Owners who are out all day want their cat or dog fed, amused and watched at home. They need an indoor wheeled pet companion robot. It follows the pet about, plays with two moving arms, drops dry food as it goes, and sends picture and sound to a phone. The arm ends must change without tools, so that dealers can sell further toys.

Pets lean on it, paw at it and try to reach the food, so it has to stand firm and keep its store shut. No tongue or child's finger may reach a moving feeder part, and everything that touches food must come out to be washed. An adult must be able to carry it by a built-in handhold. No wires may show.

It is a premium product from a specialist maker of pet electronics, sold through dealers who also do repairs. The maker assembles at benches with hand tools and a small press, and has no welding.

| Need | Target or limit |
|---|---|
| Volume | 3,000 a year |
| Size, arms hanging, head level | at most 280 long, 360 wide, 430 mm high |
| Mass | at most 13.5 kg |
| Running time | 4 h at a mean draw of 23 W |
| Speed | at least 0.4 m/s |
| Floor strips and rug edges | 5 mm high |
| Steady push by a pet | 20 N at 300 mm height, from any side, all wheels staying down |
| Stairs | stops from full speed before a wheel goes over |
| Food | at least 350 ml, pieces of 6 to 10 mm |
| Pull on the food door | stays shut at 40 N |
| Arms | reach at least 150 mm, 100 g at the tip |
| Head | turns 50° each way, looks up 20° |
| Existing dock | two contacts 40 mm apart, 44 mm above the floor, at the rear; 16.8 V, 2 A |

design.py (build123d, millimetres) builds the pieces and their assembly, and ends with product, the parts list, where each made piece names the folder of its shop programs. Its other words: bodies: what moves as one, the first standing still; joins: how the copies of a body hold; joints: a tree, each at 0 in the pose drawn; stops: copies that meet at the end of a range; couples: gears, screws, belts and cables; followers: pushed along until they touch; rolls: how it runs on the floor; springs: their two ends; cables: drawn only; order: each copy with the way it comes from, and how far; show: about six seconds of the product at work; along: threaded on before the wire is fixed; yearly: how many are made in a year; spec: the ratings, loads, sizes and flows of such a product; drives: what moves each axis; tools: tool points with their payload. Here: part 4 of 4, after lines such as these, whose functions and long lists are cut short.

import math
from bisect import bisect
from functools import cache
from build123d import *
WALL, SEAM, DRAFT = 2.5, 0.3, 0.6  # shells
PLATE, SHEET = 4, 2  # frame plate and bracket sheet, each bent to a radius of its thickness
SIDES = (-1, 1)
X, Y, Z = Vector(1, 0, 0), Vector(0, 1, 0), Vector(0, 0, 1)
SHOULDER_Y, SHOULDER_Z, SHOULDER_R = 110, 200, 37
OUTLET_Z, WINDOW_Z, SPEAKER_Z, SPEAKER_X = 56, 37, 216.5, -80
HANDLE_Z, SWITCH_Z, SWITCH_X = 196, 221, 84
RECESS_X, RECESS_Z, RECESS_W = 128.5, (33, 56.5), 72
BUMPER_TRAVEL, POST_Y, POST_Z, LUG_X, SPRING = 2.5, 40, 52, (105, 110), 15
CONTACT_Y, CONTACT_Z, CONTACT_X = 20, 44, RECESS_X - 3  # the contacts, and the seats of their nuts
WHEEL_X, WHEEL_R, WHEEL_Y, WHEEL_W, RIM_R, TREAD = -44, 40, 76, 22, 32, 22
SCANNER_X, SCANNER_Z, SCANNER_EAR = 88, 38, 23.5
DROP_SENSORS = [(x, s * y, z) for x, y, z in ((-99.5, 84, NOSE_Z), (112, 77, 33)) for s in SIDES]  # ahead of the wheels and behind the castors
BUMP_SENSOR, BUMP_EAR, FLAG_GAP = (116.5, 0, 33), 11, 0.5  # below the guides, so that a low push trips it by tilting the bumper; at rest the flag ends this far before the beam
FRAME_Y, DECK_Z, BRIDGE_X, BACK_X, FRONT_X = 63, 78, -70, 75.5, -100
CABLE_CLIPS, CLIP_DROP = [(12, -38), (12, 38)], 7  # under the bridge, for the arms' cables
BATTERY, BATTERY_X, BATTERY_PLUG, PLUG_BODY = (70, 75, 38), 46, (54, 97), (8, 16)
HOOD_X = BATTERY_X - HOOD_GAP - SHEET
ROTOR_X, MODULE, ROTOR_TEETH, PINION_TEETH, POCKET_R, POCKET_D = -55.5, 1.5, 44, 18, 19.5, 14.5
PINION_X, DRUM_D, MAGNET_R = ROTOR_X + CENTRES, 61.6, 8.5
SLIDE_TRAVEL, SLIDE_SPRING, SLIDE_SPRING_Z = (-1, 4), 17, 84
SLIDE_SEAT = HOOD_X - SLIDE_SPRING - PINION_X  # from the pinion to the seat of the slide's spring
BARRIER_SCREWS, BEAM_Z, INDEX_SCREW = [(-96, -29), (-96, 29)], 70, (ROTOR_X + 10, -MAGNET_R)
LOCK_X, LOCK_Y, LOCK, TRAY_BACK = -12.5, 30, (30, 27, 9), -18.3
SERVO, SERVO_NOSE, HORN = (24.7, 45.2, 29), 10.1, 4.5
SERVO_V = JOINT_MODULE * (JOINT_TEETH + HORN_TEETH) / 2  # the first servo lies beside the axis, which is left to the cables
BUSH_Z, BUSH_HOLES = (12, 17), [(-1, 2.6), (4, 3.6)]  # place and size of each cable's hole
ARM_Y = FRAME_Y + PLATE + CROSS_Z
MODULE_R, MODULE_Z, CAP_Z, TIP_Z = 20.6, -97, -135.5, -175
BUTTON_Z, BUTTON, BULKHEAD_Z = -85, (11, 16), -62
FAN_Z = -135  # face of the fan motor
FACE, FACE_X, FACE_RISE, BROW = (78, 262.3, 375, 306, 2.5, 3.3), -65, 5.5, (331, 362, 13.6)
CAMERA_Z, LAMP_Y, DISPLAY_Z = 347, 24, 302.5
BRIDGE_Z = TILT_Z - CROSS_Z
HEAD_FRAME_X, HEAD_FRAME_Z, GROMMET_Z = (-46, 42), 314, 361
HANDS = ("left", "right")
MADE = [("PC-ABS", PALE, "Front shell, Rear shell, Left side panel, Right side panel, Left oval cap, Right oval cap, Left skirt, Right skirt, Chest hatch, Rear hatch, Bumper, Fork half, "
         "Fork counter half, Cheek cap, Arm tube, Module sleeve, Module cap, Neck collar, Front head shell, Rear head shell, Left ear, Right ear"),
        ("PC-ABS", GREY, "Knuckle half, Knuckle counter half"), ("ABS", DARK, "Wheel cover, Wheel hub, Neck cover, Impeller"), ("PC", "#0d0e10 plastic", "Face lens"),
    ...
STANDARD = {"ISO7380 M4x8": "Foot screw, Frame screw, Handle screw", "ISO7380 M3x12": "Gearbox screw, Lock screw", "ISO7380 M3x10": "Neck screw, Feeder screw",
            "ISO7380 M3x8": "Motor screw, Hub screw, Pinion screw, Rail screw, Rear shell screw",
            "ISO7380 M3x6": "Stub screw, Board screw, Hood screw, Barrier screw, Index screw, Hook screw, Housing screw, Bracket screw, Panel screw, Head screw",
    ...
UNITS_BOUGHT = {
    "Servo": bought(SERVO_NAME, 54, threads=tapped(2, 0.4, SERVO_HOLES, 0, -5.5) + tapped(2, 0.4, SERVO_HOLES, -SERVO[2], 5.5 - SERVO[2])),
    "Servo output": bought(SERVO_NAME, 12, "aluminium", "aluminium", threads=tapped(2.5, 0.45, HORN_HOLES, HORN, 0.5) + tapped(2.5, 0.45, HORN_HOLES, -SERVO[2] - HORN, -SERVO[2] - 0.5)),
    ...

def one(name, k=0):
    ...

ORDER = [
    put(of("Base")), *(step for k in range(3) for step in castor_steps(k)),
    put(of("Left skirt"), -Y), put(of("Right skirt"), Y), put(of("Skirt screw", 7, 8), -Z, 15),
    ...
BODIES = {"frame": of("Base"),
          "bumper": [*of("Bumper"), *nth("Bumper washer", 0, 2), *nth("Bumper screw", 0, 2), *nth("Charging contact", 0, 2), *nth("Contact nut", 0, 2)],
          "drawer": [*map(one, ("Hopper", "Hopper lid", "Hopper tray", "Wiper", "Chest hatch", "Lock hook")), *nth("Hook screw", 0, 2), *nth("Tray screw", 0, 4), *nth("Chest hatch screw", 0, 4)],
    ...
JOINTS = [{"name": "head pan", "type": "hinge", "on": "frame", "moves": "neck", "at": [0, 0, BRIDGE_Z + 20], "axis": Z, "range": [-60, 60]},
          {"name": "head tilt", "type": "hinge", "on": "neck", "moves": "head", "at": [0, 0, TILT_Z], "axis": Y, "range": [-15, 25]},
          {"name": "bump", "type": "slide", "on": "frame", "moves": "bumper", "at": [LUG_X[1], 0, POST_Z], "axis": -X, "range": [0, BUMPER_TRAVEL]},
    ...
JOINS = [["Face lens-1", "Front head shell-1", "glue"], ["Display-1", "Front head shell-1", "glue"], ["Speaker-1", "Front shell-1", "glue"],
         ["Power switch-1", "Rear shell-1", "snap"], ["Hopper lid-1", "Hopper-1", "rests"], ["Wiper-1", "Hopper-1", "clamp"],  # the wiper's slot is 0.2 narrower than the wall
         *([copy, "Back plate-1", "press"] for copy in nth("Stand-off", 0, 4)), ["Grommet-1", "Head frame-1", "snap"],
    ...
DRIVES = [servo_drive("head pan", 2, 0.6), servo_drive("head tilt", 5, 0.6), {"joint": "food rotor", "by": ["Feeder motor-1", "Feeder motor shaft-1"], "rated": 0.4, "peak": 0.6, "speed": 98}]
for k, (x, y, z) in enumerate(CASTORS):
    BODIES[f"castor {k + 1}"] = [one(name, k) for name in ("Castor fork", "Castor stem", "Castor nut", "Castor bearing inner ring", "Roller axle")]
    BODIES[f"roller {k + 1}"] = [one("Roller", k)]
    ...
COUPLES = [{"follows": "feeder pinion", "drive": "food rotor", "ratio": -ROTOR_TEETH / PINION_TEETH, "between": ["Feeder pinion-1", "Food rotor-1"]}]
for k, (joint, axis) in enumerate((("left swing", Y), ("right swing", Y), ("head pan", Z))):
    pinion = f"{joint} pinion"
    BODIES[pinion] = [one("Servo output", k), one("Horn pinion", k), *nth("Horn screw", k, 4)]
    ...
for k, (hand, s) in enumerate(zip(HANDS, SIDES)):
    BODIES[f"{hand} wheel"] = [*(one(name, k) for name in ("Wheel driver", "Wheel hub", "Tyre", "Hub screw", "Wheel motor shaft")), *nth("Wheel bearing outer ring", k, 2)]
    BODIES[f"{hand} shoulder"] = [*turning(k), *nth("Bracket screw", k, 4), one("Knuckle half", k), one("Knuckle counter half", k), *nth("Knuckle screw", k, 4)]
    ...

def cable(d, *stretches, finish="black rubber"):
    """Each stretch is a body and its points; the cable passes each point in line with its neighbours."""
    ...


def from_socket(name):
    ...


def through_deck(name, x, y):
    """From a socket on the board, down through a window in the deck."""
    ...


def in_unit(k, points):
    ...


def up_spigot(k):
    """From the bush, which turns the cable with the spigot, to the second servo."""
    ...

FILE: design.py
# Supply: the pack gives 14.4 V, 20 A at most, through its plug behind the rear hatch and a 15 A fuse. With every drive at its peak the robot draws 13.6 A, or 14.6 A from an empty pack.
# Charging: the dock's 16.8 V, 2 A charger reaches the pack through a 3 A fuse, a clamp, a transistor and an ideal-diode circuit. The transistor is off unless the controller, which also runs from the dock,
#   finds the dock's voltage, the pack's voltage and its thermistor in range.
# Stop: at a drop or a bump the rails stay on, and the bridges brake at 3 m/s2: 42 mm from 0.5 m/s and a few for reaction, of the 55 by which the nose's sensors lead the wheels; astern it drives at 0.15 m/s.
#   The push button, or a reset by the controller's watchdog, cuts the motor rail and drops a relay, whose resting contacts short both wheel motors. With no floor under any drop sensor, the wheels stand.
# Motor rail, 14.4 V, 12.8 A at the peak: two wheel motors (3 A peak) and the feeder motor (held to 0.3 A), each on a DRV8871 bridge pulsed to 12 V and on its own cable, and the two servo rails.
# Servo rails, 12 V, 5 A each, stepped down: A feeds the left arm (2.4 A at the servos' limits, with its fan) and the neck (1.2 A), B the right arm (2.4 A) and the drawer's lock (1 A for 0.2 s).
#   Each of these four cables has a resettable fuse. The six servos share one serial bus; the fans and the lock each have a transistor.
# Logic rail, 5.1 V, 3 A, stepped down: the scanner, and through a resettable fuse the head cable, whose AWG 22 pair leaves the computer 4.9 V at 1.7 A; the display and the camera hang on the computer.
# Sensor rail, 3.3 V, 0.3 A, linear: controller, gyro, wheel encoders (in the wheel cables), range, four drop, bump and index sensors and light barrier, each on its own input and cable.
# The scanner sees 195 degrees astern through the slit, maps as the robot turns, and finds the dock; ahead are the range sensor and the camera.
# The feeder turns from one index magnet to the next, and so parks shut; it stops while the lock's door switch is open, or while something stays in the chute's light barrier.
# The computer's amplifier drives the speaker, by the head cable and the board.
# Arm, neck and head cables are loose bundles of fine-stranded FEP wires, AWG 22 for power. They pass the spigots with their plugs on, and twist along the axes.
CABLES = [
    cable(4, ("frame", [(BATTERY_X + BATTERY[0] - 3, BATTERY[1] / 2, BATTERY_PLUG[1]), (112.6, 41, BATTERY_PLUG[1]), (107.5, 50, BATTERY_PLUG[1]), (98, 53.7, BATTERY_PLUG[1]), (BACK_X + 16, *BATTERY_PLUG)]), finish="red rubber"),
    cable(4, ("frame", [*from_socket("battery"), (40, 39, 122), (35.5, 45, 111.5), (40, 51, 101), (51, 54, 97), (BACK_X - 12, *BATTERY_PLUG)]), finish="red rubber"),
    cable(1.6, ("frame", [*from_socket("thermistor"), (41, 30, 122), (38, 40, 108), (43, 51, 95), (53, 54, 92), (BACK_X - 12, BATTERY_PLUG[0], BATTERY_PLUG[1] - 5)])),
    cable(2.4, ("frame", [*through_deck("scanner", 32, -27), (35.5, -25, 63), (44, -21, 56), (57, -14, 52), (SCANNER_X - 19.3, -10, 52)])),
    cable(2.4, ("frame", [*through_deck("feeder", 32, 27), (36, 27, 64), (46, 27, 61)]), ("motor slide", [(54, 21, 61), (56, 12.2, 61)])),
    cable(2, ("frame", [*through_deck("bump", 32.5, 35.5), (36, 35, 64), (46, 33, 57), (72, 28, 56), (100, 24, 54), (112, 15, 47), Vector(BUMP_SENSOR) + (0, 6, 8)])),
    cable(2.4, ("frame", [*through_deck("range", 23.5, -34.5), (20, -34.5, 65), (11, -35, 61), (-12, -35, 64), (-44, -34, 70), (-74, -33, 61), (-90, -21, 43), (-100, -15, 39)])),
    cable(2, ("frame", [*through_deck("barrier", 23.5, 34.5), (20, 34.5, 65), (11, 35, 61), (-12, 35, 64), (-44, 34, 70), (-76, 28, 62), (BARRIER_SCREWS[1][0] + 4, 21, 60)])),
    cable(2, ("frame", [*from_socket("lock"), (41, 53, 166), (33, 51, 125), (29, 48, 92), (24, 48, 85), (LOCK_X + LOCK[0], 48, DECK_Z + 5)])),
    cable(2, ("frame", [*from_socket("index"), (41, -53, 169), (30, -51, 125), (20, -48, 95), (6, -40, 86), (-22, -21, 86), (-42, -10, 86), (ROTOR_X + 4, -MAGNET_R, 86)])),
    cable(1.6, ("frame", [*from_socket("switch"), (45.3, 9, 202), (48.5, 7, 209), (56, 4.5, 214.5), (61, 1.5, 219.5), (SWITCH_X - 17, 0, SWITCH_Z)])),
    cable(2, ("frame", [*from_socket("speaker"), (20, -52, 188), (-12, -50, 194), (-40, -38, 201), (-66, -28, 205), (-75, -19, 211), (SPEAKER_X + 4, -11, SPEAKER_Z - 2)])),
    cable(2.6, ("frame", [*from_socket("neck"), (SERVO_V + SERVO[0] / 2, -5, 196.5)])),
    cable(2.6, ("frame", [(SERVO_V - SERVO[0] / 2, 8, 196), (11, 7.5, 196.5), (2, 4.5, 202), (-1, 1, 213)]), ("neck", up_spigot(2))),
    cable(3.6, ("frame", [*from_socket("head"), (30, -18, 196.5), (15, -11, 200), (6, -3, 209)]),
          ("neck", in_unit(2, [*((0, BUSH_HOLES[1][0], z) for z in (BUSH_Z[0] - 6, *BUSH_Z)), (0, 6, 26.5), (0, 11.5, 35), (0, 16, 44), (-2, 21, 58)])),
          ("head", [(28, 13, 292), (25, 23, 310), (6, 26, 327), (-20, 26, 337), (HEAD_FRAME_X[0] + SHEET + 6.6, 26, 339)])),
    cable(0.4, ("head", [(-38, 24, 322.5), (-40, 24, 315), (-48, 24, 311), (FACE_X + WALL + 3, 24, 311)]), finish="#c8862a plastic"),
    cable(1.4, ("head", [(-38, 0, 355.5), (-40, 0, 359.4), (-45, 0, 361.5), (-52, 0, 360), (-57, 0, CAMERA_Z + 7.5)])),
]
ARM_LOOP = [(1.5, 6.5, -23), (8, 6, -30), (10, -4, -34), (1, -11, -37.5), (-8.5, -6, -42), (-6, 2, -49.5), (0, 0, BULKHEAD_Z + 4)]  # the lift draws 25 of it out
for k, (hand, s) in enumerate(zip(HANDS, SIDES)):
    start, down_arm, (clip_x, clip_y) = from_socket(f"{hand} arm"), lambda x, y, z: (x, s * (ARM_Y + y), SHOULDER_Z + z), CABLE_CLIPS[k]
    onward = in_unit(k, [(0, SERVO[0] / 2, 41), (0, 14.4, 47)])
    in_clip = [(clip_x + x, clip_y, BRIDGE_Z - PLATE - CLIP_DROP) for x in (6, 0)]
    CABLES += [
        cable(3.6, ("frame", [*through_deck(f"{hand} wheel", 24, s * 28), (20, s * 27.5, 62), (9, s * 26, 55), (-8, s * 23, 51), (-18, s * 19, 49), (WHEEL_X + 15, s * 12, 48)])),
        cable(2, ("frame", [*through_deck(f"{hand} drop", 24, s * 40.5), (20, s * 41, 65), (11, s * 42, 61), (-12, s * 43, 64), (-44, s * 42, 70), (-74, s * 40, 62), (-95, s * 48, 62), (-103, s * 66, 56), (-100, s * 81, 47), Vector(DROP_SENSORS[k]) + Z * 9])),
        cable(2, ("frame", [*through_deck(f"{hand} tail", 32, s * 40.5), (36, s * 41.5, 64), (48, s * 45, 58), (78, s * 56, 57), (101, s * 72, 55), (110, s * 76, 50), Vector(DROP_SENSORS[2 + k]) + Z * 9])),
        cable(1.8, ("frame", [*through_deck("dock", 32.5, s * 31.5), (35.5, s * 31, 62), (46, s * 30, 53), (70, s * 28, 50), (98, s * 26, 48)]), ("bumper", [(112, s * 21, 44.5), (RECESS_X - 7, s * CONTACT_Y, CONTACT_Z)])),
        cable(2.6, ("frame", [*start, (39, s * 41, 188), (32, s * 45, 160), (24, s * 46, 146), (SERVO[0] / 2, s * 46, 142)])),
        cable(2.6, ("frame", [*start, (34, clip_y, 202), *in_clip, (3.5, s * 42, 205), (0, s * 52, 202)]), (f"{hand} shoulder", up_spigot(k))),
        cable(2.2, (f"{hand} shoulder", [*onward, down_arm(0, -8, -14.4), down_arm(0, 1, -17)]), (f"{hand} arm", [down_arm(*point) for point in ARM_LOOP])),
        cable(1.6, (f"{hand} arm", [down_arm(0, 0, BULKHEAD_Z - 4), down_arm(2, 0, -95), down_arm(0, 0, FAN_Z + 20)])),
    ]


product = {
    "name": "Wheeled pet companion robot",
    "yearly": 3000,
    "pieces": {**{name: {"folder": name.lower().replace(" ", "_"), "material": material, "finish": finish} for material, finish, names in MADE for name in names.split(", ")},
               **{name: {"bought": size} for size, names in STANDARD.items() for name in names.split(", ")}, **UNITS_BOUGHT,
               "Skirt screw": {"bought": "TAPPING 2.9x6.5", "finish": "blackened steel"},
               **{name: {"bought": "TAPPING 2.9x9.5", "finish": "stainless steel"} for name in ("Tray screw", "Chest hatch screw")}},
    "bodies": BODIES,
    "joins": JOINS,
    "joints": JOINTS,
    "drives": DRIVES,
    "couples": COUPLES,
    "followers": [{"joint": "motor slide", "between": ["Feeder pinion-1", "Food rotor-1"], "toward": -1}],
    "stops": [{"joint": "bump", "at": 0, "between": ["Bumper washer-1", "Base-1"]}, {"joint": "bump", "at": BUMPER_TRAVEL, "between": ["Bumper-1", "Base-1"]},
              {"joint": "drawer", "at": 0, "between": ["Lock hook-1", "Drawer lock-1"]}, {"joint": "flap", "at": 0, "between": ["Chute flap-1", "Chute-1"]},
              *({"joint": "motor slide", "at": end, "between": ["Slide sleeve-1", "Deck-1"]} for end in SLIDE_TRAVEL)],
    "springs": [*({"copy": one("Bumper spring", k), "from": ["frame", [LUG_X[1], s * POST_Y, POST_Z]], "to": ["bumper", [LUG_X[1] + SPRING, s * POST_Y, POST_Z]]} for k, s in enumerate(SIDES)),
                {"copy": "Slide spring-1", "from": ["frame", [HOOD_X, 0, SLIDE_SPRING_Z]], "to": ["motor slide", [PINION_X + SLIDE_SEAT, 0, SLIDE_SPRING_Z]]}],
    "rolls": {"along": [-1, 0, 0], "wheels": [["left wheel", "Tyre-1"], ["right wheel", "Tyre-2"], ["roller 1", "Roller-1"], ["roller 2", "Roller-2"]]},
    "tools": [{"on": one("Module cap", k), "at": [0, s * ARM_Y, SHOULDER_Z + TIP_Z], "payload_kg": 0.1} for k, s in enumerate(SIDES)],
    "cables": CABLES,
    "order": ORDER,
    "show": [{"move": {"roll": 180, "head pan": 35, "head tilt": 12}, "seconds": 1.4},
             {"move": {"left swing": 115, "right lift": 75, "head pan": -35, "left fan": 720, "right fan": 720}, "seconds": 1.3},
             {"move": {"left swing": 55, "left lift": 50, "right swing": 110, "right lift": 15, "head tilt": 22, "left fan": 1440, "right fan": 1440}, "seconds": 1.2},
             {"move": {"food rotor": 180, "head pan": 0, "head tilt": -12, "left swing": 70, "left lift": 10, "right swing": 70}, "seconds": 1.3},
             {"move": {"roll": 0, "left swing": 0, "left lift": 0, "right swing": 0, "right lift": 0, "head tilt": 0}, "seconds": 1.4}],
    "spec": {"size": [252, 325, 390], "grams": 12000, "volts": 14.4, "watts": 23, "run_hours": 4},
}
